We keep getting asked for a ready-built straight axis by people who make small assembly and test machines: a carriage that travels 1000 mm on its own frame, sold greased and without a motor. They add their own servo, 1.3 Nm continuous and 3.8 Nm peak. From 1.3 Nm they want 735 N of thrust, 0.26 m/s and 3 m/s². The payload is 88 kg, with its centre 115 mm above the carriage's mounting face, 27 mm off to the side or 19 mm off along the travel, one at a time. Some hang the axis on a wall, with the 88 kg centred 27 mm out from that face. Nobody will use it upright. It should repeat to 0.005 mm and last 10,000 km at 0 to 40 °C in a dusty shop, with no washing down.

It has to fit what they already own. The bed has M6 or M4 screws in two rows 68 mm apart, at 100 mm pitch. Tooling bolts on with four M6 on 75 mm along by 67 mm across, plus two 5 mm dowels midway. The motor mount centres on a 40 mm spigot and takes four M4 on a 41 mm square; its coupling clamps a 10 mm round shaft ending 25 mm out from that face. They want to put 4 mm round switches or M3 nuts anywhere along either side, and to grease it from either side without opening it. Keep it within 1400 mm long with the shaft, 100 mm wide, 90 mm from bed to mounting face, and 11 kg.

We'll build about 1000 a year. We're a machining shop: we have no guideway grinder, and assembly has no time to align bearings by hand.

**Design reasoning**

**What 735 N from 1.3 Nm decides**

A belt pulley would need a radius of 1.3 / 735 = 1.8 mm, so a belt means a gearbox. A ball screw at 90 % efficiency needs a lead of 2π × 1.3 × 0.9 / 735 = 10 mm. Peak torque then gives 3.8 × 628 × 0.9 = 2150 N. Accelerating 88 kg and about 1 kg of carriage takes 89 × 3 = 267 N.

At 10 mm lead, 0.26 m/s is 1560 rpm. A 5 mm lead would double the thrust but need 3120 rpm, and a metre of thin screw whips before that. I take a rolled 16 mm screw, root 13.1 mm. The longest free length, from nut to far bearing, is 1084 mm. With the nut as a clamp and the bearing as a hinge, it whips at 15.4 / (2π × 1.084²) × (0.0131 / 4) × 5150 = 35 Hz, or about 2100 rpm. In compression over 1044 mm it buckles at 2.7 kN even if both ends are hinges, above the 2150 N peak.

**Ball rows in the walls of a channel**

The wall-mounted payload rules the guide. Its 863 N acts 105 mm from the bed face. With the ball rows at 15.5 mm, the roll moment is 863 × 0.0895 = 77 Nm.

A single bought rail 15 mm wide would take that on a third of the base I can get, so three times the load on each row and, with like balls, about a thirtieth of the life. Two such rails beside the screw need 34 + 28 + 34 = 96 mm for blocks and nut, before any frame wall, against a limit of 100.

So the frame is the rail. An aluminium channel, 48 mm wide inside, holds a hardened track in each wall, and the carriage runs between them on one row of 5 mm balls a side, 47 mm apart. The couple is 77 / 0.047 = 1640 N a row, shared by about 18 balls. With the side load, preload and 45° contacts, I estimate 160 N on the worst ball, against a static limit near 2300 N. Gothic arches of 2.6 mm radius let a single row bear up, down and sideways.

The channel's section is 1420 mm², so 1192 mm weighs 4.6 kg in aluminium. In steel it would be 13 kg, over the whole allowance.

**Tracks we cannot grind ourselves**

Balls graded 0.003 mm oversize give the preload, and milled seats cannot hold that. The 100Cr6 bars are therefore pressed into their seats, aluminium is rolled over their chamfers, and only then are both grooves ground in one clamping. The carriage's two races are done the same way. This goes to an outside grinder, and the bars are straightened where they are hardened. The price is that a worn track cannot be replaced alone.

Acetal caps at the carriage's ends turn the balls into return bores. A 1 mm wire beside each row keeps the balls in when the carriage is out of the frame.

**Closing a slot that the carriage passes through**

Bellows that fold to an eighth take about 140 mm at each end, where the carriage itself leaves only about 50, which brings the length past 1400 mm. A steel strip takes almost none. It is 50 mm wide and 0.1 mm thick, lies on magnet tape along the two side covers, and passes over the carriage's back. Acetal deflectors lift it and rollers lay it down. Its arch rises 11.2 mm and lands 65 mm from the carriage's middle, inside the 135 mm cover. The tightest bend, 75 mm, costs 190,000 × 0.1 / 150 = 127 MPa, low for hard-rolled 301.

The tooling pads stand either side of a 55.5 mm way for the strip. Their tops are at 78 mm, 0.5 mm above the cover.

The side covers are extrusions, so each gets its full-length switch slot free of machining. A 10 mm tongue in a milled groove keeps them upright, with two M3 screws each.

**One end holds the screw, the other lets it slide**

Between 20 °C and either temperature limit, aluminium and steel part by 11 × 10⁻⁶ × 1171 × 20 = 0.26 mm. Held at both ends, the screw could see 6 kN if the frame did not give. So two angular contact bearings, 12 × 28 × 8, take thrust both ways at the drive end, and one 10 × 26 × 8 bearing slides in the far plate.

The drive bearings sit in a housing whose nose passes through the drive plate and forms the 40 mm spigot. A retainer on four M3 screws clamps the outer rings; at peak thrust each screw carries 2150 / 4 = 540 N, or 107 MPa. A spacer and an M12 × 1 lock nut clamp the inner rings. Two 4 mm dowels place each end plate on the base, so nobody aligns bearings.

Two polyurethane buffers at each end stand 5 mm beyond the stroke.

**How a thousand a year are made**

- Base, side covers and carriage body start as extrusions; seats and grooves are milled, because a die cannot hold them.
- End plates and bearing housing are milled from 6061, each with its bore and the features that place it cut in one set-up. The retainer, spacer and lock nut are turned.
- Return caps, turn guides and deflectors are moulded in acetal, the carriage cover in ABS. Their ball turns, ribs and forks would be slow to mill; moulding asks for draft and even walls.
- Strip, clamps, seals and wipers are laser cut.
- Screw with nut, bearings, balls, dowels, magnets, buffers, nipples and screws are bought.

There are no cables. Passages lead from a nipple on either side to the nut and both ball circuits.

**Assembly and service**

Tracks are fitted and ground first, then the side covers drop into the base. The carriage is filled with balls standing on end, takes the screw and nut, and slides in. Next come the drive end, spacer and lock nut, the far bearing and far plate, then the strip, carriage cover and clamps. The screw can be inspected from above with the strip off. A side cover lifts out only after the carriage, because the table overhangs it.

**Check against the brief**

- Stroke: met, 1010 mm between buffers.
- Thrust: 735 N at the nut, if its supplier confirms 90 % with preload. Seal and guide friction leave about 710 N at the table, a 3 % miss. As a 5 mm lead whips, I need the buyer's answer before release: is 710 N enough, or can the servo give 1.3 × 735 / 710 = 1.35 Nm continuously?
- Speed: 1560 rpm is 74 % of the whip speed, but only if the nut holds the screw like a clamp. Hinged there, it whips at 1350 rpm and must be thicker. To be tested.
- Acceleration: met, 267 N of 710 N.
- Payload, flat and on a wall: about 160 N of 2300 N on the worst ball, on a wall. Flat, 264 × 0.1515 = 40 Nm of pitch and 863 × 0.027 = 23 Nm of roll load it less, by my estimate; to be tested.
- Life: I estimate 20,000 km for the guide on a wall; its rating has yet to be calculated. For the screw, 10,000 km is 10⁹ turns, so its dynamic rating must be ten times the mean load, 7.35 kN at a constant 735 N, and more with preload. Screw and bearings are to be confirmed with their suppliers; strip, deflectors and seals are to be tested.
- Repeatability: to be tested. One degree shifts the screw's far end 0.013 mm against the frame; I must ask the buyer how steady the shop is.
- 0 to 40 °C: met for the screw; 2 mm of float against 0.26 mm. Not shown for the guide: 11 × 10⁻⁶ × 11 × 20 = 0.0024 mm comes off or onto its 0.003 mm preload sideways, so the ball size has to be worked out for both limits.
- Dust: strip, wipers and seals; to be tested. Water will get in.
- Size: met, 1243 of 1400 mm with the shaft, 89 of 100 mm over the grease nipples, 78 of 90 mm high.
- Mass: met at the specified 9.85 kg, of 11 kg.
- Bed and tooling: met, with holes on 68 × 100 mm and 75 × 67 mm.
- Motor mount: open. The coupling gets only 12 mm of plain shaft, because the lock nut takes the rest, and the retainer's screws fill the 40 mm circle to 10 mm out. If the buyer's parts need more room, nut and retainer must get shorter.
- Switches: met, along the whole of both side covers. The bearing housing is milled back 1 mm along the slot, to the depth of its floor; unmilled, it would leave a 4 mm switch only 3.5 mm over the last 11 mm at the drive end. The slot runs right through the far plate, so that switches of any length slide in from the end; a closed notch of 6 mm would keep longer rigid ones out once that plate is on.
- Greasing from either side: met.
- No bearing alignment by hand: dowels do it, but the error left across the nut is still to be added up.
- Shop limits: met only with the outside grinder, on whom every unit depends.

The strip's crest clears the cover's roof by only 0.7 mm, so a badly smoothed strip will rub. The roof must be thinned there before release.

design.py (build123d, millimetres) builds the pieces and their assembly, and ends with product, the parts list, where each made piece names the folder of its shop programs. Its other words: bodies: what moves as one, the first standing still; joins: how the copies of a body hold; joints: a tree, each at 0 in the pose drawn; flexible: thin and springy; stops: copies that meet at the end of a range; couples: gears, screws, belts and cables; order: each copy with the way it comes from, and how far; show: about six seconds of the product at work; stands: false if it is held, hung or bolted down; mounted: what a wall, door or bench holds; set: formed after fitting; bends: pressed aside as the other moves; carries: the load of its use; yearly: how many are made in a year; spec: the ratings, loads, sizes and flows of such a product; tools: tool points with their payload; unit: two parts of one bought reducer or screw. Part 1 of 2:

FILE: design.py
"""Ball screw linear module: 82 wide, 10 mm lead, 1000 mm stroke, sold without a motor.

x runs across the module, y along the travel away from the drive end, z up.
"""
import math
from collections import namedtuple

from build123d import *
from build123d.topology import SkipClean


def sag(radius, run):
    """How far an arc leaves its tangent over that run."""
    return radius - math.sqrt(radius ** 2 - run ** 2)


# ---- Axis
LENGTH, WIDTH, HEIGHT = 1218, 82, 78
STROKE, LEAD = 1000, 10
INPUT_NM, THRUST_N = 1.3, 735
AXIS_Z = 41.5
CARRIAGE_Y = 525
PAYLOAD_KG, ACCELERATION = 88, 3  # m/s2
PAYLOAD_N = round(PAYLOAD_KG * 9.81)
OVERHANG_X, OVERHANG_Y, OVERHANG_Z = 27, 19, 115  # of the full payload, one at a time
WALL_OVERHANG = 27  # out from the table, with the module on a wall
LEAD_IN, EDGE_BREAK = 0.4, 0.3
PILOT_PLAY, SPIGOT_PLAY, SPACER_PLAY, MOULDED_PLAY = 0.02, 0.1, 0.1, 0.2
DIE_R = 0.4  # corners of the extrusions

# ---- End plates
PLATE_T, PLATE_W, PLATE_Z = 13, 81, 1
PLATE_R = 1
PLATE_ROOT_R = 2  # inside corners take the cutter's radius
DRIVE_TOP_W, DRIVE_TOP_Z = 64.5, 72.5
PLATE_EDGE = 0.6
PLATE_SCREW_Z = (7.5, 30.5)
PLATE_SINK = 4.4
PILOT_D, PILOT_PROUD, MOTOR_SQUARE = 40, 2.5, 41  # motor mount: pilot 40 h8, four M4
DOWEL_D, DOWEL_L, DOWEL_IN, DOWEL_Z = 4, 12, 7, 19  # two ISO 2338 m6 locate each plate on the base
DOWEL_TIGHT, DOWEL_PLAY = 0.02, 0.01  # in the base and in the plate

# ---- Base
BASE_L, BASE_H = LENGTH - 2 * PLATE_T, 36.5
LEDGE_CHAMFER = 1.3
FLANK_Z, FLANK_DEPTH = (9, 23), 0.8
CHANNEL_W, FLOOR_Z, FLOOR_CHAMFER = 48, 7.5, 1
SOLE_RELIEF_X, SOLE_RELIEF = (8, 26), 1
HOLE_ROW_X, HOLE_FIRST, HOLE_PITCH, HOLE_COUNT = 34, 25, 100, 12

# ---- Ball guide
# Each hardened track is pressed into its seat, and the aluminium is rolled over its two chamfers. Only then are the grooves ground:
# both of the base in one clamping, from its sole and dowel holes; both of the carriage in one, from its pads and nut seat.
BALL_D, BALLS_A_SIDE = 5, 45
PRELOAD = 0.003  # the balls are graded so much larger than their way
ROW_Z, ROW_GAP = 15.5, 0.5
ROW_X = CHANNEL_W / 2 - ROW_GAP
RACE_H, RACE_T, RACE_TIGHT, SEAT_STOCK = 9, 5, 0.03, 0.5
RACE_SEAT = (ROW_Z - (RACE_H - RACE_TIGHT) / 2, ROW_Z + (RACE_H - RACE_TIGHT) / 2)
RACE_CHAMFER, RACE_LEAD_IN, FURROW_AT = 0.8, 0.3, 1
FURROW_DEPTH = RACE_CHAMFER / math.sqrt(2)  # the roller's furrow gives the lip its metal
RACEWAY_SHORT, RACE_SHORT, TUBE_SHORT = 1, 0.2, 0.6  # so that end plates and return caps seat on the aluminium, warm or cold
CONTACT_ANGLE, ARCH_R = 45, 0.52 * BALL_D  # gothic arch
ARCH_SHIFT = ARCH_R - (BALL_D - PRELOAD) / 2
ARCH_CENTRES = [(s * ARCH_SHIFT * math.sin(math.radians(CONTACT_ANGLE)), ARCH_SHIFT * math.cos(math.radians(CONTACT_ANGLE))) for s in (1, -1)]
ROOT_W, ROOT_DEPTH = 1.6, 3.9  # channel for grease and the retaining wire, from the balls' centres
RUN_IN_L, RUN_IN_DROP = 2.5, 0.4
TURN_R, BALL_WAY_D, RETURN_TUBE_D = 5.5, 5.5, 7
TURN_X, RETURN_X = ROW_X - TURN_R, ROW_X - 2 * TURN_R
GUIDE_R, GUIDE_H, GUIDE_TIGHT = 4, 7, 0.08
CAP_H, CAP_T, CAP_R, CAP_TAPER = 11, 10, 1, 0.1
CAP_SCREW_X, CAP_SCREW_DROP = 5.3, 1
COLLAR_D, COLLAR_H = 5.3, 1.2
PICKUP_GAP, PICKUP_FROM = 0.3, 4.8
WIRE_D, WIRE_GAP, WIRE_ANGLE, WIRE_KNEE_R, WIRE_TAIL, WIRE_SLOT_L = 1, 0.15, 40, 2, 2.8, 6.5
WIRE_R = TURN_R + BALL_D / 2 + WIRE_GAP + WIRE_D / 2
WIRE_TAIL_X = (WIRE_R + WIRE_KNEE_R) * math.cos(math.radians(WIRE_ANGLE)) - WIRE_KNEE_R  # from the middle of the turn
FEED_RISE, FEED_W = 2, 1.2
CAP_POCKETS = [(0, 4.2, 6.5), (-9.7, 2.4, 3.5), (9.7, 2.4, 3.5)]  # x, width, depth
CAP_POCKET_H = 7.4
SEAL_T, SEAL_LIP_SQUEEZE, SEAL_TAB_SQUEEZE, SEAL_PLATE_T = 1.5, 0.4, 0.15, 1.21
SEAL_ROOM, BEAD_X, BEAD_W, BEAD_H = 1.7, 20, 0.8, 0.5  # the beads squeeze the seal by a fifth

# ---- Side covers, magnets and strip
TOP_Z = 64
WALL_X = 27.5
HEAD_X, HEAD_Z, HEAD_SLOPE, HEAD_CHAMFER = 29, 54.5, 2, 1.3
SLOT_Z, SLOT_MOUTH = 59, 3.4
SLOT_H, SLOT_LIP, SLOT_FLOOR_X = 5.9, 1.2, 24.5  # takes M3 nuts to DIN 562 or ISO 4032, and 4 mm round switches
WALL_T, SLOT_BACK, LIP_X, LIP_T = 2, 1.5, 17.5, 3
SIDE_L = BASE_L - 1
TONGUE_T, TONGUE_H, TONGUE_PLAY = 1.5, 10, 0.2  # its round tip drops into a milled groove, which keeps the cover upright
GROOVE_X = (WALL_X - TONGUE_T - TONGUE_PLAY / 2, WALL_X + TONGUE_PLAY / 2)
MAGNET_X, MAGNET_W, MAGNET_T = 21.2, 4, 1.5
END_SCREW_Y, SIDE_SCREW_Z = 6, 43
STRIP_W = 50
STRIP_T, STRIP_END, STRIP_SLOT = 0.1, 1, 2  # slotted, so that it is smoothed flat before it is clamped
CROWN_R, FOOT_R, HUMP_ANGLE = 120, 75, 19.5  # the arch that the slack strip takes between deflectors and rollers
HUMP_RISE = (CROWN_R + FOOT_R) * (1 - math.cos(math.radians(HUMP_ANGLE)))
HUMP_END = (CROWN_R + FOOT_R) * math.sin(math.radians(HUMP_ANGLE))
CLAMP_W, CLAMP_L, CLAMP_T, CLAMP_R, CLAMP_SCREW_X = 51, 10, 1.21, 2, 15.5

# ---- Bearing blocks inside the two ends
BLOCK_L, BLOCK_FOOT_X, BLOCK_Z = 11, 23.7, (19, 37.5, 39.8)
BLOCK_R, BLOCK_ROOT_R = 0.6, 5
BLOCK_X = WALL_X - WALL_T
RELIEF_L = BLOCK_L + 0.5
BOSS_D, BOSS_L, SHAFT_WAY_D = 40, 10, 20
FAR_BOSS_W, FAR_BOSS_H, FAR_BOSS_R, FAR_SEAT_L = 44, 34, 5, 15
BUFFER_D, BUFFER_L, BUFFER_STUD = 10, 15, 10
BUFFER_OFFSET = {1: (0, 15), -1: (17, 8)}  # x and z from the screw, at the drive end and the far end
HOUSING_SCREW_X, HOUSING_SCREW_RISE = 20, 12
Bearing = namedtuple("Bearing", "bore outside width rib")
FIXED, FLOATING = Bearing(12, 28, 8, 17.1), Bearing(10, 26, 8, 15.1)  # ISO 15: 7001 and 6000
FIXED_Y, FLOAT = -14, 2
FLOATING_Y = BASE_L - BLOCK_L - BOSS_L + FLOAT
RING_GROOVE_D, RING_T, RING_GROOVE_W = 9.6, 1, 1.1  # DIN 471, 10 x 1
RING_Y = FLOATING_Y + FLOATING.width

# ---- Retainer, lock nut and shaft end
RETAINER_D, RETAINER_T, RETAINER_PCD = 39.5, 4, 34
RETAINER_BORE, RETAINER_SPIGOT = 23, 2.3
SPACER_D, SPACER_L = 17, 3.5
LOCK_D, LOCK_L, LOCK_CHAMFER, LOCK_PITCH = 22, 8, 0.8, 1  # M12 x 1
LOCK_SLOTS, LOCK_SLOT_ANGLE, LOCK_SLOT_W, LOCK_SLOT_DEPTH, LOCK_SLOT_L = 4, 45, 3, 1.8, 4.5
LOCK_SET_AT, LOCK_SET_ANGLE, LOCK_SET_L, LOCK_PAD_D, LOCK_PAD_L = 5, 252, 3, 2.4, 2
STUB_D, STUB_PROUD = 10, 25  # 10 h7 for a clamping coupling
LOCK_Y = FIXED_Y - SPACER_L
THREAD_Y = (LOCK_Y - LOCK_L - 0.5, LOCK_Y + 2.5)

# ---- Ball screw 16 x 10 with a flanged nut to DIN 69051 form B
SCREW_D, SCREW_PITCH_D, SCREW_GROOVE_D, JOURNAL_L = 16, 16.4, 3.3, 11
NUT_D, NUT_L, NUT_BORE, NUT_WIPER_D, NUT_PORT_D = 28, 57, 16.2, 21, 3
FLANGE_D, FLANGE_FLATS, FLANGE_T, FLANGE_PCD = 48, 40, 10, 38
FLANGE_ANGLES = (-45, 0, 45, 135, 180, 225)

# ---- Carriage
PAD_X, PAD_PITCH, PAD_WIDE, PAD_LONG, PAD_STOCK = 33.5, 37.5, 11.5, 16.5, 0.6
TABLE_X, TABLE_L, TABLE_Z = PAD_X + PAD_WIDE / 2, 2 * PAD_PITCH + PAD_LONG, 65.5
PORT_Y, PORT_Z, FLAG_PITCH = -12, 69, 8
NIPPLE_AF, NIPPLE_HEX, NIPPLE_BALL = 6, 1.5, 4.5
NIPPLE_THREAD, NIPPLE_BORE = 4.5, 1.2
BODY_L, BODY_Z, BODY_X = 100, 8.5, ROW_X - ROW_GAP
CHEEK_H, CHEEK_T = 5, 1  # wall beside the outer flange screws
SHOULDER_Z, SHOULDER_X, NECK_X, NECK_STEP_Z = (50, 59.5), 18.5, 15.5, 62.5
STRIP_WAY_X, BRIDGE_L, BRIDGE_Z, RAIL_Z = TABLE_X - PAD_WIDE, 46, 72, 75
SEAT_Z, SEAT_END, SEAT_R = 67.5, 39, 2.5  # under the deflectors
TABLE_CUTS = {  # at both ends: width, from y, to y, floor
    "pad gaps": (BODY_L, PAD_LONG / 2, PAD_PITCH - PAD_LONG / 2, RAIL_Z),
    "table ends": (BODY_L, TABLE_L / 2, HUMP_END, NECK_STEP_Z),
    "deflector seats": (2 * STRIP_WAY_X, BRIDGE_L / 2, HUMP_END, SEAT_Z),
    "strip ways": (2 * STRIP_WAY_X, SEAT_END, HUMP_END, NECK_STEP_Z),
}
SCREW_WAY_D, NUT_SEAT_L = 18, NUT_L - FLANGE_T + 0.5
GREASE_RING_D, GREASE_RING_W = 31, 6
PLUG_D, PLUG_TIGHT, PLUG_DEPTH = 6, 0.03, 3.3  # a pressed-in ball shuts the grease riser
DEFLECTOR_L, DEFLECTOR_R, DEFLECTOR_WALL, DEFLECTOR_RIB, DEFLECTOR_HOLLOW = 13, 25, 1.8, 3, 8
DEFLECTOR_H = TOP_Z + HUMP_RISE - SEAT_Z - sag(CROWN_R - STRIP_T / 2 - DEFLECTOR_R, BRIDGE_L / 2)  # it touches the strip's crown
PEG_X, PEG_Y, PEG_D, PEG_L = 12, 7, 2.5, 3
DEFLECTOR_SCREW_Y, DEFLECTOR_WELL_D, DEFLECTOR_GRIP = 5.2, 7.4, 1.5

# ---- Carriage cover
COVER_L, COVER_FLAT, COVER_Z, COVER_EDGE_R = 135, 94.4, 77.5, 0.6
STEP_Z, STEP_RUN = 75.8, 0.8
NOSE_X, NOSE_Z, NOSE_R = 35.5, 71.5, 3
WINDOW_L, WINDOW_Z, WINDOW_R = 32, 72.8, 1
COVER_WALL, COVER_SIDE_WALL, COVER_PLAY = 1.5, 1.2, 0.35
COVER_BOSS_D, SINK_D = 8.5, 6.7  # countersink for ISO 10642 M3
WIPER_T, WIPER_H, WIPER_SEAT_Z, WIPER_RIB, WIPER_RIB_Z = 3, 7, 70, 1, 66.5  # soft felt, squeezed by a sixth
WIPER_Y = COVER_L / 2 - COVER_WALL - WIPER_T / 2
ROLLER_D, ROLLER_Y, ROLLER_PLAY = 6, 58.5, 0.2  # bends the strip down again
ROLLER_Z = TOP_Z + STRIP_T + ROLLER_D / 2 + sag(FOOT_R - (STRIP_T + ROLLER_D) / 2, HUMP_END - ROLLER_Y)
AXLE_D, AXLE_L, AXLE_PLAY = 3, 70, 0.1
FORK_X, FORK_T, FORK_L = 26.2, 1.4, 8
DRAFT = 0.6

CLEAR = {3: 3.4, 4: 4.5, 5: 5.5}  # ISO 273, medium
SIDES = (1, -1)
STOP_Y = BLOCK_L + BOSS_L + BUFFER_L + BODY_L / 2
TRAVEL_FROM, TRAVEL_TO = STOP_Y + FLANGE_T - CARRIAGE_Y, BASE_L - STOP_Y - CARRIAGE_Y
OVERRUN = (TRAVEL_TO - TRAVEL_FROM - STROKE) / 2  # from each end of the stroke to its buffers

# ---- Holes, in each piece's coordinates. depth: of the full diameter; tap and sink: (diameter, depth)
Holes = namedtuple("Holes", "at into d depth tap sink through", defaults=(None, None, False))
UP, DOWN, AHEAD, BACK = (0, 0, 1), (0, 0, -1), (0, 1, 0), (0, -1, 0)


def on_circle(diameter, angles):
    return [(diameter / 2 * math.cos(math.radians(a)), diameter / 2 * math.sin(math.radians(a))) for a in angles]


def plate_holes(way):
    return Holes([(s * HOLE_ROW_X, -way * PLATE_T, z) for s in SIDES for z in PLATE_SCREW_Z], (0, way, 0), CLEAR[4], PLATE_T, sink=(8, PLATE_SINK), through=True)


def plate_dowels(way):
    return Holes([(s * HOLE_ROW_X, 0, DOWEL_Z) for s in SIDES], (0, -way, 0), DOWEL_D + DOWEL_PLAY, DOWEL_L - DOWEL_IN + 1.5)  # reamed


def clamp_taps(way):
    return Holes([(s * CLAMP_SCREW_X, way * END_SCREW_Y, TOP_Z) for s in SIDES], DOWN, 2.5, 9, (3, 7.5))


def side_taps(way):
    return [Holes([(s * BLOCK_X, way * END_SCREW_Y, SIDE_SCREW_Z)], (-s, 0, 0), 2.5, 9, (3, 7.5)) for s in SIDES]


def buffer_taps(way):
    x, z = BUFFER_OFFSET[way]
    return Holes([(s * x, way * (BLOCK_L + BOSS_L), AXIS_Z + s * z) for s in SIDES], (0, -way, 0), 3.3, 13.5, (4, 11.5))


HOLE_Y = [HOLE_FIRST + k * HOLE_PITCH for k in range(HOLE_COUNT)]
RETAINER_SPOTS = on_circle(RETAINER_PCD, (0, 90, 180, 270))
FLANGE_SPOTS = on_circle(FLANGE_PCD, FLANGE_ANGLES)
CAP_SPOTS = [(s * CAP_SCREW_X, -CAP_SCREW_DROP) for s in SIDES]
CLAMP_SPOTS = [(s * CLAMP_SCREW_X, 0) for s in SIDES]
CLAMP_Y = (END_SCREW_Y, BASE_L - END_SCREW_Y)
PAD_SPOTS = [(s * PAD_X, k * PAD_PITCH) for s in SIDES for k in (-1, 0, 1)]
COVER_SPOTS = [(s * PAD_X, k * PAD_PITCH / 2) for s in SIDES for k in SIDES]

MOUNT_HOLES = Holes([(s * HOLE_ROW_X, y, 0) for s in SIDES for y in HOLE_Y[::s]], UP, 5, BASE_H, (6, 15), through=True)
BASE_DOWELS = Holes([(HOLE_ROW_X, y, 0) for y in (HOLE_Y[0] + HOLE_PITCH / 2, HOLE_Y[-1] - HOLE_PITCH / 2)], UP, 5, 9)  # 5 H7 for ISO 2338
BASE_END_TAPS = [Holes([(x, y, z) for x, _, z in plate_holes(1).at], way, 3.3, 16, (4, 13)) for y, way in ((0, AHEAD), (BASE_L, BACK))]
BASE_END_DOWELS = [Holes([(x, y, z) for x, _, z in plate_dowels(1).at], way, DOWEL_D - DOWEL_TIGHT, DOWEL_IN + 1.5) for y, way in ((0, AHEAD), (BASE_L, BACK))]  # reamed
SIDE_COVER_HOLES = Holes([(BLOCK_X, y - BASE_L / 2, SIDE_SCREW_Z) for y in CLAMP_Y], (1, 0, 0), 4, WALL_T, through=True)  # wide, for the extrusion's tolerance
MOTOR_TAPS = Holes([(s * MOTOR_SQUARE / 2, -PLATE_T, AXIS_Z + k * MOTOR_SQUARE / 2) for s in SIDES for k in SIDES], AHEAD, 3.3, 10.5, (4, 8.5))
HOUSING_TAPS = Holes([(s * HOUSING_SCREW_X, 0, AXIS_Z + k * HOUSING_SCREW_RISE) for s in SIDES for k in SIDES], BACK, 2.5, 8.5, (3, 6.5))
HOUSING_HOLES = Holes([(x, BLOCK_L, z) for x, _, z in HOUSING_TAPS.at], BACK, CLEAR[3], BLOCK_L, through=True)
RETAINER_TAPS = Holes([(x, -PLATE_T - PILOT_PROUD, AXIS_Z + z) for x, z in RETAINER_SPOTS], AHEAD, 2.5, 9, (3, 7))
RETAINER_HOLES = Holes([(x, y, RETAINER_SPIGOT + RETAINER_T) for x, y in RETAINER_SPOTS], DOWN, CLEAR[3], RETAINER_T, through=True)
SET_WAY = on_circle(2, [LOCK_SET_ANGLE])[0]
LOCK_SET_TAP = Holes([(SET_WAY[0] * LOCK_D / 2, SET_WAY[1] * LOCK_D / 2, LOCK_SET_AT)], (-SET_WAY[0], -SET_WAY[1], 0), 2.5, 6, (3, 4), through=True)
PAD_TAPS = Holes([(x, y, HEIGHT) for x, y in PAD_SPOTS if y], DOWN, 5, HEIGHT - TABLE_Z, (6, HEIGHT - TABLE_Z), through=True)
PAD_DOWELS = Holes([(x, y, HEIGHT) for x, y in PAD_SPOTS if not y], DOWN, 5, 6.5)  # 5 H7 for ISO 2338
COVER_TAPS = Holes([(x, y, RAIL_Z) for x, y in COVER_SPOTS], DOWN, 2.5, RAIL_Z - TABLE_Z, (3, RAIL_Z - TABLE_Z), through=True)
PEG_HOLES = Holes([(s * PEG_X, k * (BRIDGE_L / 2 + PEG_Y), SEAT_Z) for s in SIDES for k in SIDES], DOWN, PEG_D, PEG_L + 1.5)
DEFLECTOR_TAPS = Holes([(0, k * (BRIDGE_L / 2 + DEFLECTOR_SCREW_Y), SEAT_Z) for k in SIDES], DOWN, 2.5, 9, (3, 7.5))
FLANGE_TAPS = Holes([(x, -BODY_L / 2, AXIS_Z + z) for x, z in FLANGE_SPOTS], AHEAD, 4.2, 14.5, (5, 12))
CAP_TAPS = [Holes([(x, -k * BODY_L / 2, ROW_Z + z) for x, z in CAP_SPOTS], (0, k, 0), 2.5, 12.5, (3, 10.5), (COLLAR_D + MOULDED_PLAY, COLLAR_H + 0.3)) for k in SIDES]
RETURN_BORES = Holes([(s * RETURN_X, -BODY_L / 2, ROW_Z) for s in SIDES], AHEAD, RETURN_TUBE_D + MOULDED_PLAY, BODY_L, through=True)
GREASE_GALLERY = Holes([(0, -BODY_L / 2, ROW_Z + FEED_RISE)], AHEAD, 4.5, BODY_L, through=True)  # feeds both return caps
GREASE_RISER = Holes([(0, PORT_Y, BODY_Z)], UP, 5.1, 59.5)
PLUG_SEAT = Holes(GREASE_RISER.at, UP, PLUG_D - PLUG_TIGHT, 5.5)  # reamed
GREASE_PORTS = [Holes([(s * TABLE_X, PORT_Y, PORT_Z)], (-s, 0, 0), 3.3, TABLE_X, (4, 6), through=True) for s in SIDES]
FLAG_TAPS = [Holes([(s * TABLE_X, k * FLAG_PITCH / 2, PORT_Z) for k in SIDES], (-s, 0, 0), 2.5, 7.5, (3, 6)) for s in SIDES]

FOOT = (Align.CENTER, Align.CENTER, Align.MIN)


def drill(*sets):
    """Cuts sets of holes into the piece that is being built."""
    for holes in sets:
        with Locations(*[Plane(at, z_dir=holes.into) for at in holes.at]):
            for d, depth in filter(None, ((holes.d, holes.depth), holes.tap, holes.sink)):
                Cylinder(d / 2, depth, align=FOOT, mode=Mode.SUBTRACT)
            if not holes.through:
                with Locations((0, 0, holes.depth)):
                    Cone(holes.d / 2, 0, 0.3 * holes.d, align=FOOT, mode=Mode.SUBTRACT)


def across(y):
    """The sketch plane across the module at y; it extrudes toward the drive end."""
    return Plane.XZ.offset(-y)


def both_sides(half):
    return half + [(-x, z) for x, z in reversed(half)]


def outline(corners, outside_r, inside_r):
    """A face through anticlockwise corners, with its outside and inside corners rounded."""
    turns = zip(corners[-1:] + corners, corners, corners[1:] + corners[:1])
    inside = [Vector(b) for a, b, c in turns if (Vector(b) - Vector(a)).cross(Vector(c) - Vector(b)).Z < 0]
    outside = [Vector(c) for c in corners if Vector(c) not in inside]
    with BuildSketch() as face:
        Polygon(*corners, align=None)
        for spots, radius in ((inside, inside_r), (outside, outside_r)):
            fillet([v for v in face.vertices() if Vector(v) in spots], radius)
    return face.sketch


def rims(piece, diameter, y):
    """The round edges of that diameter that lie across the module at y."""
    return [e for e in piece.edges().filter_by(GeomType.CIRCLE) if abs(2 * e.radius - diameter) < 0.005 and abs(e.arc_center.Y - y) < 0.005]


def round_seat(diameter, y_from, y_to, mode=Mode.SUBTRACT):
    """A bore or boss on the screw's axis."""
    with Locations(across(y_to) * Pos(0, AXIS_Z)):
        Cylinder(diameter / 2, y_to - y_from, align=FOOT, mode=mode)


def seat_tracks(face_x, way, y_from, y_to, rolled):
    """Mills the two track seats into the walls at face_x, outward or inward by way; rolled: with the lips that lock the tracks in."""
    low, high = RACE_SEAT
    with Locations(*[(s * face_x, (y_from + y_to) / 2, low) for s in SIDES]):
        Box(2 * RACE_T, y_to - y_from, high - low, align=FOOT, mode=Mode.SUBTRACT)
    if rolled:
        edge, furrow = RACE_H / 2, RACE_H / 2 + FURROW_AT
        lip = [(0, edge - RACE_CHAMFER), (RACE_CHAMFER, edge), (0, edge)]
        vee = [(0, furrow - FURROW_DEPTH), (FURROW_DEPTH, furrow), (0, furrow + FURROW_DEPTH)]
        for corners, mode in ((lip, Mode.ADD), (vee, Mode.SUBTRACT)):
            with BuildSketch(across(y_to)) as shapes:
                for s in SIDES:
                    for k in SIDES:
                        Polygon(*[(s * (face_x + way * x), ROW_Z + k * z) for x, z in corners][::s * k * way], align=None)
            extrude(shapes.sketch, y_to - y_from, BACK, mode=mode)


# ---------------------------------------------------------------- Frame
def base_section(stock=0.0):
    """stock: what the extrusion has on its sole. Its track seats are milled wider."""
    edge, wall, seat_low, seat_high = WIDTH / 2, CHANNEL_W / 2, RACE_SEAT[0] + SEAT_STOCK, RACE_SEAT[1] - SEAT_STOCK
    (pad, foot), (low, high) = SOLE_RELIEF_X, FLANK_Z
    return outline(both_sides([
        (pad - stock, -stock), (pad + SOLE_RELIEF, SOLE_RELIEF), (foot - SOLE_RELIEF, SOLE_RELIEF), (foot + stock, -stock), (edge, -stock),
        (edge, low), (edge - FLANK_DEPTH, low + FLANK_DEPTH), (edge - FLANK_DEPTH, high - FLANK_DEPTH), (edge, high),
        (edge, BASE_H - LEDGE_CHAMFER), (edge - LEDGE_CHAMFER, BASE_H), (wall, BASE_H),
        (wall, seat_high), (wall + RACE_T - SEAT_STOCK, seat_high), (wall + RACE_T - SEAT_STOCK, seat_low), (wall, seat_low),
        (wall, FLOOR_Z + FLOOR_CHAMFER), (wall - FLOOR_CHAMFER, FLOOR_Z)]), DIE_R, DIE_R)


def make_base(rolled=True):
    with BuildPart() as base:
        extrude(Plane.XZ * base_section(), BASE_L, AHEAD)
        seat_tracks(CHANNEL_W / 2, 1, 0, BASE_L, rolled)
        with Locations(*[(s * sum(GROOVE_X) / 2, BASE_L / 2, BASE_H - TONGUE_H) for s in SIDES]):  # grooves for the side covers
            Box(TONGUE_T + TONGUE_PLAY, BASE_L, TONGUE_H, align=FOOT, mode=Mode.SUBTRACT)
        drill(MOUNT_HOLES, BASE_DOWELS, *BASE_END_TAPS, *BASE_END_DOWELS)
    return base.part


def race(length):
    """A hardened ball track along y, its groove up; the balls' centres run on the y axis."""
    with BuildPart() as bar:
        with BuildSketch(Plane.XZ) as section:
            with Locations((0, -ROW_GAP - RACE_T / 2)):
                Rectangle(RACE_H, RACE_T)
            chamfer(section.vertices().group_by(Axis.Y)[-1], RACE_CHAMFER)  # under the rolled lips
            chamfer(section.vertices().group_by(Axis.Y)[0], RACE_LEAD_IN)
            SlotOverall(2 * ROOT_DEPTH, ROOT_W, rotation=90, mode=Mode.SUBTRACT)
        extrude(amount=length / 2, both=True)
        with BuildSketch(Plane.XZ) as arch:
            for centre, mode in zip(ARCH_CENTRES, (Mode.ADD, Mode.INTERSECT)):
                with Locations(centre):
                    Circle(ARCH_R, mode=mode)
        extrude(amount=length / 2 - RUN_IN_L, both=True, mode=Mode.SUBTRACT)
        for k in SIDES:  # the groove falls away at both ends and leads the balls in
            ramp = Vector(0, k * RUN_IN_L, -RUN_IN_DROP)
            extrude(Pos(0, k * (length / 2 - RUN_IN_L), 0) * arch.sketch, 2 * RUN_IN_L, ramp.normalized(), mode=Mode.SUBTRACT)
    return bar.part


def make_raceway():
    return race(BASE_L - RACEWAY_SHORT)


def side_cover_section():
    lip, back = HEAD_X - SLOT_LIP, SLOT_FLOOR_X - SLOT_BACK
    mouth, room, magnet = SLOT_MOUTH / 2, SLOT_H / 2, MAGNET_W / 2 + DIE_R
    heel, sole = WALL_X - TONGUE_T, BASE_H - TONGUE_H
    return outline([
        (heel, sole), (WALL_X, sole), (WALL_X, HEAD_Z - HEAD_SLOPE), (HEAD_X, HEAD_Z),
        (HEAD_X, SLOT_Z - mouth), (lip, SLOT_Z - mouth), (lip, SLOT_Z - room), (SLOT_FLOOR_X, SLOT_Z - room),
        (SLOT_FLOOR_X, SLOT_Z + room), (lip, SLOT_Z + room), (lip, SLOT_Z + mouth), (HEAD_X, SLOT_Z + mouth),
        (HEAD_X, TOP_Z - HEAD_CHAMFER), (HEAD_X - HEAD_CHAMFER, TOP_Z),
        (MAGNET_X + magnet, TOP_Z), (MAGNET_X + magnet, TOP_Z - MAGNET_T), (MAGNET_X - magnet, TOP_Z - MAGNET_T), (MAGNET_X - magnet, TOP_Z),
        (LIP_X, TOP_Z), (LIP_X, TOP_Z - LIP_T), (back, TOP_Z - LIP_T), (back, SLOT_Z - room - SLOT_BACK), (BLOCK_X, HEAD_Z - HEAD_SLOPE),
        (BLOCK_X, BASE_H + TONGUE_T), (heel, BASE_H + TONGUE_PLAY)], DIE_R, DIE_R)


def make_side_cover():
    """The same at both ends, so that one piece serves on either side."""
    with BuildPart() as cover:
        extrude(Plane.XZ * side_cover_section(), SIDE_L / 2, both=True)
        with Locations(*[(0, k * (BASE_L - RELIEF_L) / 2, BASE_H) for k in SIDES]):  # room for the bearing blocks
            Box(2 * BLOCK_X, RELIEF_L, TOP_Z, align=FOOT, mode=Mode.SUBTRACT)
        drill(SIDE_COVER_HOLES)
    return cover.part


def make_magnet_strip():
    with BuildPart() as magnet:
        Box(MAGNET_W, BASE_L - 2 * RELIEF_L, MAGNET_T, align=FOOT)
    return magnet.part


def make_cover_strip():
    """A flat spring strip as it lies over the deflectors: the hump is elastic and travels with the carriage, whose middle is y = 0."""
    ends = {-1: STRIP_END - CARRIAGE_Y, 1: BASE_L - STRIP_END - CARRIAGE_Y}
    with BuildPart() as strip:
        with BuildSketch(Plane.YZ):
            with BuildLine():
                for z in (0, STRIP_T):
                    for k in SIDES:
                        crest = JernArc((0, HUMP_RISE + z), (k, 0), CROWN_R - STRIP_T / 2 + z, -k * HUMP_ANGLE)
                        TangentArc(crest @ 1, (k * HUMP_END, z), tangent=crest % 1)
                        Line((k * HUMP_END, z), (ends[k], z))
                for y in ends.values():
                    Line((y, 0), (y, STRIP_T))
            make_face()
        extrude(amount=STRIP_W / 2, both=True)
        with BuildSketch():
            with Locations(*[(x, y - CARRIAGE_Y) for x, _ in CLAMP_SPOTS for y in CLAMP_Y]):
                SlotCenterToCenter(STRIP_SLOT, CLEAR[3], rotation=90)
        extrude(amount=STRIP_T, mode=Mode.SUBTRACT)
    return strip.part


def make_strip_clamp():
    with BuildPart() as clamp:
        with BuildSketch():
            RectangleRounded(CLAMP_W, CLAMP_L, CLAMP_R)
            with Locations(*CLAMP_SPOTS):
                Circle(CLEAR[3] / 2, mode=Mode.SUBTRACT)
        extrude(amount=CLAMP_T)
    return clamp.part


# ---------------------------------------------------------------- The two ends
def plate_section(upper):
    return outline(both_sides([(PLATE_W / 2, PLATE_Z), (PLATE_W / 2, BASE_H), *upper]), PLATE_R, PLATE_ROOT_R)


def drive_plate_section():
    return plate_section([(DRIVE_TOP_W / 2, BASE_H), (DRIVE_TOP_W / 2, DRIVE_TOP_Z)])


def far_plate_section():
    return plate_section([(WALL_X, BASE_H), (WALL_X, HEAD_Z - HEAD_SLOPE), (HEAD_X, HEAD_Z), (HEAD_X, TOP_Z)])


def block_section():
    """Its foot stands clear in the channel; the side covers and the strip are screwed to its head."""
    sole, waist, shoulder = BLOCK_Z
    return outline(both_sides([(BLOCK_FOOT_X, sole), (BLOCK_FOOT_X, waist), (BLOCK_X, shoulder), (BLOCK_X, TOP_Z)]), BLOCK_R, BLOCK_ROOT_R)


def block_lead_in(piece, y):
    """Chamfers the rim of a block's inner face, which goes in between the side covers."""
    face = max((f for f in piece.faces().filter_by(Plane.XZ) if abs(f.center().Y - y) < 0.005), key=lambda f: f.area)
    chamfer(face.outer_wire().edges(), LEAD_IN)


def carry_slot(y_from, y_to):
    """Mills the side covers' switch slots on, at their full section, along the piece at their end."""
    with Locations(*[(s * HEAD_X, (y_from + y_to) / 2, SLOT_Z) for s in SIDES]):
        Box(2 * (HEAD_X - SLOT_FLOOR_X), y_to - y_from, SLOT_H, mode=Mode.SUBTRACT)


def make_drive_plate():
    with BuildPart() as plate:
        extrude(Plane.XZ * drive_plate_section(), PLATE_T, BACK)
        chamfer(plate.faces().sort_by(Axis.Y)[0].edges(), PLATE_EDGE)
        round_seat(PILOT_D, -PLATE_T, 0)
        chamfer(rims(plate, PILOT_D, 0), LEAD_IN)
        drill(plate_holes(1), plate_dowels(1), MOTOR_TAPS, HOUSING_TAPS)
    return plate.part


def make_bearing_housing():
    nose = -PLATE_T - PILOT_PROUD
    with BuildPart() as housing:
        extrude(Plane.XZ * block_section(), BLOCK_L, AHEAD)
        block_lead_in(housing, BLOCK_L)
        round_seat(BOSS_D, BLOCK_L, BLOCK_L + BOSS_L, Mode.ADD)
        round_seat(PILOT_D - PILOT_PLAY, nose, 0, Mode.ADD)
        round_seat(SHAFT_WAY_D, nose, BLOCK_L + BOSS_L)
        round_seat(FIXED.outside, nose, FIXED_Y + 2 * FIXED.width)  # 28 H7
        chamfer(rims(housing, FIXED.outside, nose) + rims(housing, PILOT_D - PILOT_PLAY, nose), LEAD_IN)
        carry_slot(0, BLOCK_L)
        drill(RETAINER_TAPS, HOUSING_HOLES, buffer_taps(1), clamp_taps(1), *side_taps(1))
    return housing.part


def make_far_plate():
    """y = 0 on the face that meets the base. It slips off its dowels and its bearing, which stays on the screw."""
    with BuildPart() as plate:
        extrude(Plane.XZ * far_plate_section(), PLATE_T, AHEAD)
        chamfer(plate.faces().sort_by(Axis.Y)[-1].edges(), PLATE_EDGE)
        extrude(Plane.XZ * block_section(), BLOCK_L, BACK)
        block_lead_in(plate, -BLOCK_L)
        carry_slot(-BLOCK_L, PLATE_T)  # right through, so that nuts and switches slide in from the end
        with BuildSketch(across(-BLOCK_L)):
            with Locations((0, AXIS_Z)):
                RectangleRounded(FAR_BOSS_W, FAR_BOSS_H, FAR_BOSS_R)
        extrude(amount=BOSS_L)
        mouth = -BLOCK_L - BOSS_L
        round_seat(FLOATING.outside, mouth, mouth + FAR_SEAT_L)  # 26 H7: the bearing slides as base and screw warm
        chamfer(rims(plate, FLOATING.outside, mouth), LEAD_IN)
        drill(plate_holes(-1), plate_dowels(-1), buffer_taps(-1), clamp_taps(-1), *side_taps(-1))
    return plate.part


def make_retainer():
    """z = 0 bears on the outer rings; the flange stays off the housing even on the narrowest pair, so that the screws clamp them."""
    with BuildPart() as retainer:
        Cylinder((FIXED.outside - SPIGOT_PLAY) / 2, RETAINER_SPIGOT, align=FOOT)
        with Locations((0, 0, RETAINER_SPIGOT)):
            Cylinder(RETAINER_D / 2, RETAINER_T, align=FOOT)
        levels = retainer.edges().filter_by(GeomType.CIRCLE).group_by(Axis.Z)
        chamfer(levels[0] + levels[-1], EDGE_BREAK)
        Hole(RETAINER_BORE / 2)
        drill(RETAINER_HOLES)
    return retainer.part


def ring(outside, bore, width):
    with BuildPart() as part:
        Cylinder(outside / 2, width, align=FOOT)
        Hole(bore / 2)
        chamfer(part.edges().filter_by(GeomType.CIRCLE), EDGE_BREAK)
    return part.part


def make_spacer():
    return ring(SPACER_D, FIXED.bore + SPACER_PLAY, SPACER_L)


def make_inner_ring(bearing):
    return ring(bearing.rib, bearing.bore, bearing.width)


def make_outer_ring(bearing):
    """One solid with its balls, cage and seals, which lie below the ring's faces"""
    with BuildPart() as outer:
        add(ring(bearing.outside, bearing.rib + 0.5, bearing.width))
        with Locations((0, 0, 0), (0, 0, bearing.width)):
            Cylinder(bearing.outside / 2 - 2, 1, mode=Mode.SUBTRACT)
    return outer.part


def make_lock_nut():
    with BuildPart() as nut:
        Cylinder(LOCK_D / 2, LOCK_L, align=FOOT)
        chamfer(nut.edges().filter_by(GeomType.CIRCLE), LOCK_CHAMFER)
        Hole(FIXED.bore / 2)
        with BuildSketch(Plane.XY.offset(LOCK_L)):  # for a hook spanner; round roots
            with PolarLocations(LOCK_D / 2 - LOCK_SLOT_DEPTH + LOCK_SLOT_W, LOCK_SLOTS, LOCK_SLOT_ANGLE):
                SlotOverall(2 * LOCK_SLOT_W, LOCK_SLOT_W)
        extrude(amount=-LOCK_SLOT_L, mode=Mode.SUBTRACT)
        drill(LOCK_SET_TAP)
    return nut.part


def make_lock_pad():
    with BuildPart() as pad:
        Cylinder(LOCK_PAD_D / 2, LOCK_PAD_L, align=FOOT)
    return pad.part


def make_retaining_ring():
    with BuildPart() as clip:
        with BuildSketch():
            with Locations((0, -0.3)):
                Circle(6.3)
            with Locations((-2, 6.2), (2, 6.2)):
                Circle(1.5)
                Circle(0.75, mode=Mode.SUBTRACT)
            Circle(RING_GROOVE_D / 2, mode=Mode.SUBTRACT)
            Rectangle(1.2, RING_GROOVE_D, align=(Align.CENTER, Align.MIN), mode=Mode.SUBTRACT)
        extrude(amount=RING_T)
    return clip.part


def make_dowel():
    with BuildPart() as dowel:
        Cylinder(DOWEL_D / 2, DOWEL_L, align=FOOT)
        chamfer(dowel.edges().filter_by(GeomType.CIRCLE), EDGE_BREAK)
    return dowel.part


def make_buffer():
    with BuildPart() as buffer:
        Cylinder(BUFFER_D / 2, BUFFER_L, align=FOOT)
        fillet(buffer.edges().sort_by(Axis.Z)[-1], 1)
        with Locations((0, 0, -BUFFER_STUD)):
            Cylinder(4 / 2, BUFFER_STUD, align=FOOT)
    return buffer.part


# ---------------------------------------------------------------- Ball screw
def ball_thread(length):
    """A short stretch of the screw."""
    with BuildPart() as groove:
        with BuildLine():
            Helix(LEAD, LEAD, SCREW_PITCH_D / 2)
        with BuildSketch(Plane.XZ):
            with Locations((SCREW_PITCH_D / 2, 0)):
                Circle(SCREW_GROOVE_D / 2)
        sweep(is_frenet=True)
    with BuildPart() as stretch:
        Cylinder(SCREW_D / 2, length, align=FOOT, rotation=(0, 0, 180))
        with Locations(*[(0, 0, k * LEAD) for k in (-1, 0, 1)]):
            add(groove.part, mode=Mode.SUBTRACT)
    return stretch.part


def make_ball_screw():
    """Along z, which is the module's y. The rolled and hardened thread runs out through both shoulders, and both journals,
    ground to h5 by its maker, lie under its root: the nut runs on from its sleeve at either end."""
    tip, shoulder = -PLATE_T - STUB_PROUD, FIXED_Y + 2 * FIXED.width
    *turns, last = range(shoulder, FLOATING_Y - LEAD + 1, LEAD)
    steps = [(STUB_D, tip, THREAD_Y[0]), (FIXED.bore, THREAD_Y[0], shoulder),
             (FLOATING.bore, FLOATING_Y, RING_Y), (RING_GROOVE_D, RING_Y, RING_Y + RING_GROOVE_W), (FLOATING.bore, RING_Y + RING_GROOVE_W, FLOATING_Y + JOURNAL_L)]
    with BuildPart() as ends:
        for d, start, end in steps:
            with Locations((0, 0, start)):
                Cylinder(d / 2, end - start, align=FOOT, rotation=(0, 0, 180))
        levels = ends.edges().filter_by(GeomType.CIRCLE).group_by(Axis.Z)
        chamfer([levels[k].sort_by(SortBy.RADIUS)[-1] for k in (0, 1, -1)], LEAD_IN)
    turn = ball_thread(LEAD)
    with SkipClean():
        return ends.part.fuse(*[Pos(0, 0, z) * turn for z in turns], Pos(0, 0, last) * ball_thread(FLOATING_Y - last), glue=True)


def make_ball_nut():
    """z = 0 under the flange; its balls, their tracks and the plugged M6 port in the flange aren't drawn"""
    barrel = NUT_L - FLANGE_T
    with BuildPart() as nut:
        with BuildSketch():
            Circle(FLANGE_D / 2)
            Rectangle(FLANGE_D, FLANGE_FLATS, mode=Mode.INTERSECT)
            with Locations(*FLANGE_SPOTS):
                Circle(CLEAR[5] / 2, mode=Mode.SUBTRACT)
        extrude(amount=FLANGE_T)
        with Locations((0, 0, -barrel)):
            Cylinder((NUT_D - PILOT_PLAY) / 2, barrel, align=FOOT)  # 28 g6
        chamfer(nut.edges().sort_by(Axis.Z)[0], LEAD_IN)
        Hole(NUT_BORE / 2)
        with Locations((0, 0, FLANGE_T), (0, 0, -barrel)):  # the wipers lie below the end faces
            Cylinder(NUT_WIPER_D / 2, 1, mode=Mode.SUBTRACT)
        with Locations(Plane((0, 0, -BODY_L / 2 - PORT_Y), z_dir=(0, 1, 0))):  # grease hole, made to order
            Cylinder(NUT_PORT_D / 2, NUT_D, align=FOOT, mode=Mode.SUBTRACT)
    return nut.part


# ---------------------------------------------------------------- Carriage
def carriage_section():
    """Block, neck and table. Its track seats are milled wider."""
    low, high, floor = RACE_SEAT[0] + SEAT_STOCK, RACE_SEAT[1] - SEAT_STOCK, BODY_X - RACE_T + SEAT_STOCK
    cheek_low, cheek_high = AXIS_Z - CHEEK_H / 2, AXIS_Z + CHEEK_H / 2
    return outline(both_sides([
        (BODY_X, BODY_Z), (BODY_X, low), (floor, low), (floor, high), (BODY_X, high),
        (BODY_X, cheek_low - CHEEK_T), (BODY_X + CHEEK_T, cheek_low), (BODY_X + CHEEK_T, cheek_high), (BODY_X, cheek_high + CHEEK_T),
        (BODY_X, SHOULDER_Z[0]), (SHOULDER_X, SHOULDER_Z[1]), (NECK_X, SHOULDER_Z[1]), (NECK_X, TABLE_Z), (TABLE_X, TABLE_Z),
        (TABLE_X, HEIGHT + PAD_STOCK), (STRIP_WAY_X, HEIGHT + PAD_STOCK), (STRIP_WAY_X, BRIDGE_Z)]), DIE_R, DIE_R)


def make_carriage_body(rolled=True):
    with BuildPart() as body:
        extrude(Plane.XZ * carriage_section(), BODY_L / 2, both=True)
        split(bisect_by=Plane.XY.offset(HEIGHT), keep=Keep.BOTTOM)
        for width, y_from, y_to, z in TABLE_CUTS.values():
            with BuildSketch(Plane.XY.offset(z)):
                with GridLocations(0, y_from + y_to, 1, 2):
                    RectangleRounded(width, y_to - y_from, SEAT_R)
            extrude(amount=HEIGHT - z, mode=Mode.SUBTRACT)
        seat_tracks(BODY_X, -1, -BODY_L / 2, BODY_L / 2, rolled)
        round_seat(SCREW_WAY_D, -BODY_L / 2, BODY_L / 2)
        round_seat(NUT_D, -BODY_L / 2, NUT_SEAT_L - BODY_L / 2)  # 28 H7
        round_seat(GREASE_RING_D, PORT_Y - GREASE_RING_W / 2, PORT_Y + GREASE_RING_W / 2)  # leads grease round the nut
        chamfer(rims(body, NUT_D, -BODY_L / 2), LEAD_IN)
        drill(PAD_TAPS, PAD_DOWELS, COVER_TAPS, PEG_HOLES, DEFLECTOR_TAPS, FLANGE_TAPS, RETURN_BORES, GREASE_GALLERY, GREASE_RISER, PLUG_SEAT, *CAP_TAPS, *GREASE_PORTS, *FLAG_TAPS)
    return body.part


def make_carriage_race():
    return race(BODY_L - RACE_SHORT)


def make_return_tube():
    with BuildPart() as tube:
        Cylinder(RETURN_TUBE_D / 2, BODY_L - TUBE_SHORT)
        Hole(BALL_WAY_D / 2)
    return tube.part


def make_ball(diameter):
    with BuildPart() as ball:
        Sphere(diameter / 2)
    return ball.part


def ball_circuit():
    """(stretch, x, y) of the balls on one side: loaded row, far turn, return bore, near turn."""
    half = BODY_L + math.pi * TURN_R
    balls = []
    for k in range(BALLS_A_SIDE):
        returning, run = divmod((k + 0.3) * 2 * half / BALLS_A_SIDE, half)
        way, straight, bend = (-1, "return", "near turn") if returning else (1, "row", "far turn")
        angle = max(run - BODY_L, 0) / TURN_R
        balls.append((bend if angle > math.radians(10) else straight, TURN_X + way * TURN_R * math.cos(angle), way * (min(run, BODY_L) - BODY_L / 2 + TURN_R * math.sin(angle))))
    return balls


def make_retaining_wire():
    """x = 0 in the middle of the turns. It runs in the raceway's root channel and keeps the loaded row in the carriage;
    its ends curve with the turns, lift the balls out of the row on the tangent, and stick in the return caps."""
    with BuildPart() as wire:
        with BuildLine() as path:
            Line((WIRE_R, -BODY_L / 2), (WIRE_R, BODY_L / 2))
            for k in SIDES:
                scoop = JernArc((WIRE_R, k * BODY_L / 2), (0, k), WIRE_R, k * WIRE_ANGLE)
                knee = JernArc(scoop @ 1, scoop % 1, WIRE_KNEE_R, -k * WIRE_ANGLE)
                Line(knee @ 1, knee @ 1 + (0, k * WIRE_TAIL))
        with BuildSketch(path.wire() ^ 0):
            Circle(WIRE_D / 2)
        sweep(path=path.wire())
    return wire.part


def turn_pocket():
    """The outer wall of a ball turn, and the seat of its guide."""
    with BuildPart() as pocket:
        with BuildSketch():
            SlotCenterToCenter(2 * TURN_R, BALL_WAY_D)
            Rectangle(2 * GUIDE_R - GUIDE_TIGHT, GUIDE_H - GUIDE_TIGHT)
            split(bisect_by=Plane.YZ)
        revolve(axis=Axis((0, 0, 0), BACK), revolution_arc=180)
    return pocket.part


def cap_pockets():
    """Cored from the back of the return cap, for even walls."""
    with BuildPart() as pockets:
        for x, width, depth in CAP_POCKETS:
            with BuildSketch(Plane.XY.offset(CAP_T)):
                with Locations((x, 0)):
                    RectangleRounded(width, CAP_POCKET_H, 0.8)
            extrude(amount=-depth, taper=2 * DRAFT)
    return pockets.part


def cap_bosses():
    """On the back of the return cap: two bosses carry the seal plate, and a bead grips the seal behind each lip."""
    with BuildPart() as bosses:
        with Locations(*[(x, y, CAP_T) for x, y in CAP_SPOTS]):
            Cylinder(COLLAR_D / 2, SEAL_ROOM, align=FOOT)
        with Locations(*[(s * BEAD_X, 0, CAP_T) for s in SIDES]):
            Box(BEAD_W, RACE_H, BEAD_H, align=FOOT)
    return bosses.part


def make_return_cap():
    """z = 0 meets the carriage body; y is up, from the ball rows."""
    with BuildPart() as cap:
        with BuildSketch(Plane.XY.offset(CAP_T)):
            RectangleRounded(2 * BODY_X, CAP_H, CAP_R)
        extrude(amount=-CAP_T, taper=DRAFT)
        with BuildSketch(Plane.XY.offset(CAP_T)):  # lips in the raceways, which take the balls over from the wires
            with Locations(*[(s * ROW_X, 0) for s in SIDES]):
                Circle(BALL_D / 2 - PICKUP_GAP)
        extrude(amount=PICKUP_FROM - CAP_T, taper=DRAFT)
        slot = WIRE_D + MOULDED_PLAY
        with Locations(*[(s * (TURN_X + WIRE_TAIL_X + (BALL_D - slot) / 2), 0, 0) for s in SIDES]):  # slots for the wires
            Box(BALL_D, slot, WIRE_SLOT_L, align=FOOT, mode=Mode.SUBTRACT)
        with Locations(*[(s * (TURN_X + WIRE_TAIL_X), 0, WIRE_SLOT_L) for s in SIDES]):  # tapered holes grip their tails
            Cone((slot - CAP_TAPER / 2) / 2, WIRE_D / 2, CAP_T - WIRE_SLOT_L, align=FOOT, mode=Mode.SUBTRACT)
        with Locations(*[(s * TURN_X, 0, 0) for s in SIDES]):
            add(turn_pocket(), mode=Mode.SUBTRACT)
        with Locations((0, FEED_RISE, 0)):  # grease groove from the gallery to both turns
            Box(2 * RETURN_X, FEED_W, 2 * FEED_W, mode=Mode.SUBTRACT)
        add(cap_pockets(), mode=Mode.SUBTRACT)
        add(cap_bosses())
        with Locations(*[(x, y, -COLLAR_H) for x, y in CAP_SPOTS]):  # collars locate it on the body
            Cylinder(COLLAR_D / 2, COLLAR_H, align=FOOT)
            Cone(CLEAR[3] / 2 + CAP_TAPER, CLEAR[3] / 2, COLLAR_H + CAP_T + SEAL_ROOM, align=FOOT, mode=Mode.SUBTRACT)
    return cap.part

def make_turn_guide():
    """Pressed into the return cap, where it cages the balls of its turn."""
    with BuildPart() as guide:
        with BuildSketch() as section:
            Rectangle(GUIDE_R, GUIDE_H, align=(Align.MIN, Align.CENTER))
            chamfer(section.vertices().group_by(Axis.X)[-1], EDGE_BREAK)
            with Locations((TURN_R, 0)):
                Circle(BALL_WAY_D / 2, mode=Mode.SUBTRACT)
        revolve(axis=Axis((0, 0, 0), BACK), revolution_arc=180)
    return guide.part


def make_end_seal():
    """As cut: its lips are larger than the grooves that they wipe."""
    with BuildPart() as seal:
        with BuildSketch():
            RectangleRounded(2 * ROW_X + ROW_GAP, CAP_H, CAP_R)
            with Locations(*[(s * ROW_X, 0) for s in SIDES]):
                Circle(BALL_D / 2 + SEAL_LIP_SQUEEZE)
                SlotOverall(2 * (ROOT_DEPTH + SEAL_TAB_SQUEEZE), ROOT_W + 2 * SEAL_TAB_SQUEEZE)
            with Locations(*CAP_SPOTS):
                Circle((COLLAR_D + MOULDED_PLAY) / 2, mode=Mode.SUBTRACT)
        extrude(amount=SEAL_T)
    return seal.part


def make_seal_plate():
    with BuildPart() as plate:
        with BuildSketch():
            RectangleRounded(2 * BODY_X, CAP_H, CAP_R)
            with Locations(*CAP_SPOTS):
                Circle(CLEAR[3] / 2, mode=Mode.SUBTRACT)
        extrude(amount=SEAL_PLATE_T)
    return plate.part


def under_strip(depth):
    """All that lies so far below a deflector's sliding face."""
    with BuildPart() as drum:
        with Locations((0, 0, DEFLECTOR_H - DEFLECTOR_R)):
            Cylinder(DEFLECTOR_R - depth, 2 * STRIP_W, rotation=(0, 90, 0))
    return drum.part


def deflector_skin():
    with BuildPart() as skin:
        with BuildSketch():
            Rectangle(STRIP_W, DEFLECTOR_L, align=(Align.CENTER, Align.MIN))
        extrude(amount=HUMP_RISE, taper=2 * DRAFT)
        add(under_strip(0), mode=Mode.INTERSECT)
    return skin.part


def deflector_well():
    """Sinks the screw's head below the strip."""
    with BuildPart() as well:
        with BuildSketch(Plane.XY.offset(DEFLECTOR_GRIP)):
            with Locations((0, DEFLECTOR_SCREW_Y)):
                Circle(DEFLECTOR_WELL_D / 2)
        extrude(amount=HUMP_RISE, taper=-2 * DRAFT)
        with Locations((0, DEFLECTOR_SCREW_Y)):
            Cylinder(CLEAR[3] / 2, DEFLECTOR_GRIP, align=FOOT)
        add(under_strip(0), mode=Mode.INTERSECT)
    return well.part


def make_strip_deflector():
    with BuildPart() as hollow:
        with BuildSketch():
            with Locations((0, DEFLECTOR_WALL + DEFLECTOR_HOLLOW / 2)):
                Rectangle(STRIP_W - 2 * DEFLECTOR_WALL, DEFLECTOR_HOLLOW)
                with GridLocations(2 * PEG_X, 0, 2, 1):
                    Rectangle(DEFLECTOR_RIB, DEFLECTOR_HOLLOW, mode=Mode.SUBTRACT)
            SlotCenterToCenter(2 * DEFLECTOR_SCREW_Y, DEFLECTOR_WELL_D + DEFLECTOR_RIB, rotation=90, mode=Mode.SUBTRACT)
        extrude(amount=HUMP_RISE, taper=2 * DRAFT)
        add(under_strip(DEFLECTOR_WALL), mode=Mode.INTERSECT)
    with BuildPart() as deflector:
        add(deflector_skin())
        add([hollow.part, deflector_well()], mode=Mode.SUBTRACT)
        with Locations(*[(s * PEG_X, PEG_Y, -PEG_L) for s in SIDES]):
            Cylinder((PEG_D - MOULDED_PLAY) / 2, PEG_L, align=FOOT)
        chamfer(deflector.edges().group_by(Axis.Z)[0], EDGE_BREAK)
    return deflector.part


def cover_form(side, end, roof):
    """The cover's plan, set in by side and end, under a roof line of (y, z)."""
    corner = [(WIDTH / 2 - side, COVER_FLAT / 2), (NOSE_X - side, COVER_L / 2 - end)]
    with BuildPart() as form:
        with BuildSketch(Plane.XY.offset(TABLE_Z)) as plan:
            Polygon(*both_sides([(x, -y) for x, y in reversed(corner)] + corner), align=None)
            noses = plan.vertices().group_by(Axis.Y)
            fillet(noses[0] + noses[-1], NOSE_R - side)
        extrude(amount=HEIGHT - TABLE_Z, taper=DRAFT)
        with BuildSketch(Plane.YZ):
            Polygon(*both_sides([(COVER_L / 2, TABLE_Z), *roof]), align=None)
        extrude(amount=WIDTH, both=True, mode=Mode.INTERSECT)
    return form.part


def cover_skin():
    with BuildPart() as skin:
        add(cover_form(0, 0, [(COVER_L / 2, NOSE_Z), (COVER_FLAT / 2 + STEP_RUN, STEP_Z), (COVER_FLAT / 2, COVER_Z)]))
        slopes = skin.faces().filter_by(lambda f: 0.9 < f.normal_at().Z < 0.99)
        fillet([e for e in slopes.edges() if e.center().Z < STEP_Z - COVER_EDGE_R], COVER_EDGE_R)
    return skin.part


def cover_screw_holes():
    sink = (SINK_D - CLEAR[3]) / 2
    with BuildPart() as holes:
        with Locations(*[(x, y, RAIL_Z) for x, y in COVER_SPOTS]):
            Cylinder(CLEAR[3] / 2, COVER_Z - RAIL_Z, align=FOOT)
        with Locations(*[(x, y, COVER_Z - sink) for x, y in COVER_SPOTS]):
            Cone(CLEAR[3] / 2, SINK_D / 2, sink, align=FOOT)
    return holes.part


def make_carriage_cover():
    ceiling, table_end = COVER_Z - COVER_WALL, TABLE_L / 2 + COVER_PLAY
    roof = [(COVER_L / 2, NOSE_Z - COVER_WALL), (table_end + STEP_RUN, STEP_Z - COVER_WALL), (table_end, ceiling)]
    with BuildPart() as room:
        add(cover_form(COVER_SIDE_WALL, COVER_WALL, roof))
        with Locations(*[(x, y, RAIL_Z) for x, y in COVER_SPOTS]):  # bosses that stand on the table
            Cylinder(COVER_BOSS_D / 2, COVER_WALL, align=FOOT, mode=Mode.SUBTRACT)
        with Locations(*[(0, k * WIPER_Y, WIPER_SEAT_Z) for k in SIDES]):  # wiper seats
            Box(STRIP_W, WIPER_T + WIPER_RIB, WIPER_H, align=FOOT, mode=Mode.SUBTRACT)
        with BuildSketch(Plane.XY.offset(WIPER_RIB_Z)):  # ribs behind the wipers
            with Locations(*[(0, k * (WIPER_Y - (WIPER_T + WIPER_RIB) / 2)) for k in SIDES]):
                Rectangle(STRIP_W + WIPER_RIB, WIPER_RIB)
        extrude(amount=WIPER_H, taper=-DRAFT, mode=Mode.SUBTRACT)
        with BuildSketch(Plane.XY.offset(TABLE_Z)):  # forks for the rollers' axles
            with GridLocations(2 * FORK_X, 2 * ROLLER_Y, 2, 2):
                Rectangle(FORK_T, FORK_L)
        extrude(amount=ceiling - TABLE_Z, taper=-DRAFT, mode=Mode.SUBTRACT)
        with BuildSketch(Plane.YZ):  # their slots open downward, so that the strip presses each axle home
            for k in SIDES:
                with Locations((k * ROLLER_Y, ROLLER_Z)):
                    Circle((AXLE_D + AXLE_PLAY) / 2)
                    Rectangle(AXLE_D + AXLE_PLAY, ROLLER_Z - TABLE_Z, align=(Align.CENTER, Align.MAX))
                with Locations((k * ROLLER_Y, TABLE_Z)):
                    Trapezoid(AXLE_D + 2 * LEAD_IN, 2 * LEAD_IN, 55, align=(Align.CENTER, Align.MIN))
        extrude(amount=FORK_X + FORK_T, both=True)
    with BuildPart() as cover:
        add(cover_skin())
        add(room.part, mode=Mode.SUBTRACT)
        with Locations(*[(x, y, ceiling) for x, y in PAD_SPOTS]):  # openings for the pads
            Box(PAD_WIDE + 2 * COVER_PLAY, PAD_LONG + 2 * COVER_PLAY, COVER_WALL, align=FOOT, mode=Mode.SUBTRACT)
        with BuildSketch(Plane.YZ) as window:  # for the grease nipple and the flag screws
            with Locations((0, TABLE_Z)):
                Trapezoid(WINDOW_L, WINDOW_Z - TABLE_Z, 90 - 2 * DRAFT, align=(Align.CENTER, Align.MIN))
            fillet(window.vertices().group_by(Axis.Y)[-1], WINDOW_R)
        extrude(amount=WIDTH, both=True, mode=Mode.SUBTRACT)
        add(cover_screw_holes(), mode=Mode.SUBTRACT)
    return cover.part


def make_strip_roller():
    with BuildPart() as roller:
        Cylinder(ROLLER_D / 2, STRIP_W)
        Hole((AXLE_D + ROLLER_PLAY) / 2)
    return roller.part


def make_roller_axle():
    with BuildPart() as axle:
        Cylinder(AXLE_D / 2, AXLE_L)
    return axle.part


def make_strip_wiper():
    """As cut: higher than the room between its seat and the strip."""
    with BuildPart() as wiper:
        Box(STRIP_W, WIPER_H, WIPER_T, align=FOOT)
    return wiper.part


def make_grease_nipple():
    with BuildPart() as nipple:
        with BuildSketch():
            RegularPolygon(NIPPLE_AF / 2, 6, major_radius=False)
        extrude(amount=NIPPLE_HEX)
        with Locations((0, 0, 2 * NIPPLE_HEX)):
            Sphere(NIPPLE_BALL / 2)
        with Locations((0, 0, -NIPPLE_THREAD)):
            Cylinder(4 / 2, NIPPLE_THREAD, align=FOOT)
        Hole(NIPPLE_BORE / 2)
        with Locations((0, 0, 2 * NIPPLE_HEX + NIPPLE_BORE)):  # its check ball
            Sphere(0.75 * NIPPLE_BORE)
    return nipple.part


# ---------------------------------------------------------------- Screws
def shank_and_socket(d, length, top, key, key_depth):
    point = 0.12 * d
    with Locations((0, 0, -length)):
        Cone(d / 2 - point, d / 2, point, align=FOOT)
    with Locations((0, 0, point - length)):
        Cylinder(d / 2, length - point, align=FOOT)
    with BuildSketch(Plane.XY.offset(top)) as socket:
        RegularPolygon(key / 2, 6, major_radius=False)
    extrude(socket.sketch, -key_depth, mode=Mode.SUBTRACT)


def make_socket_screw(d, length):
    head, key = {3: (5.5, 2.5), 4: (7, 3), 5: (8.5, 4)}[d]  # ISO 4762
    with BuildPart() as screw:
        Cylinder(head / 2, d, align=FOOT)
        chamfer(screw.edges().sort_by(Axis.Z)[-1], d / 10)
        shank_and_socket(d, length, d, key, 0.55 * d)
    return screw.part


def make_truss_screw(length):
    d, head, high, rim, crown, recess, wing = 3, 6.9, 1.9, 0.4, 2, 3, 0.8  # JIS B 1111 M3
    with BuildPart() as screw:
        with BuildSketch(Plane.XZ):
            with BuildLine():
                Polyline((crown / 2, high), (0, high), (0, -length), (d / 2, -length), (d / 2, 0), (head / 2, 0), (head / 2, rim))
                RadiusArc((crown / 2, high), (head / 2, rim), 4.6)
            make_face()
        revolve()
        chamfer(screw.edges().sort_by(Axis.Z)[0], LEAD_IN)
        with BuildSketch(Plane.XZ, Plane.YZ):  # cross recess PH2
            Polygon(*both_sides([(wing / 2, 0), (recess / 2, high)]), align=None)
        extrude(amount=wing / 2, both=True, mode=Mode.SUBTRACT)
    return screw.part


def make_countersunk_screw(length):
    head, high = 6.7, 1.85  # ISO 10642 M3
    with BuildPart() as screw:
        with Locations((0, 0, -high)):
            Cone(3 / 2, head / 2, high, align=FOOT)
        shank_and_socket(3, length, 0, 2, 1.2)
    return screw.part


def make_set_screw(d, length):
    with BuildPart() as screw:  # ISO 4026
        shank_and_socket(d, length, 0, d / 2, 0.4 * length)
    return screw.part
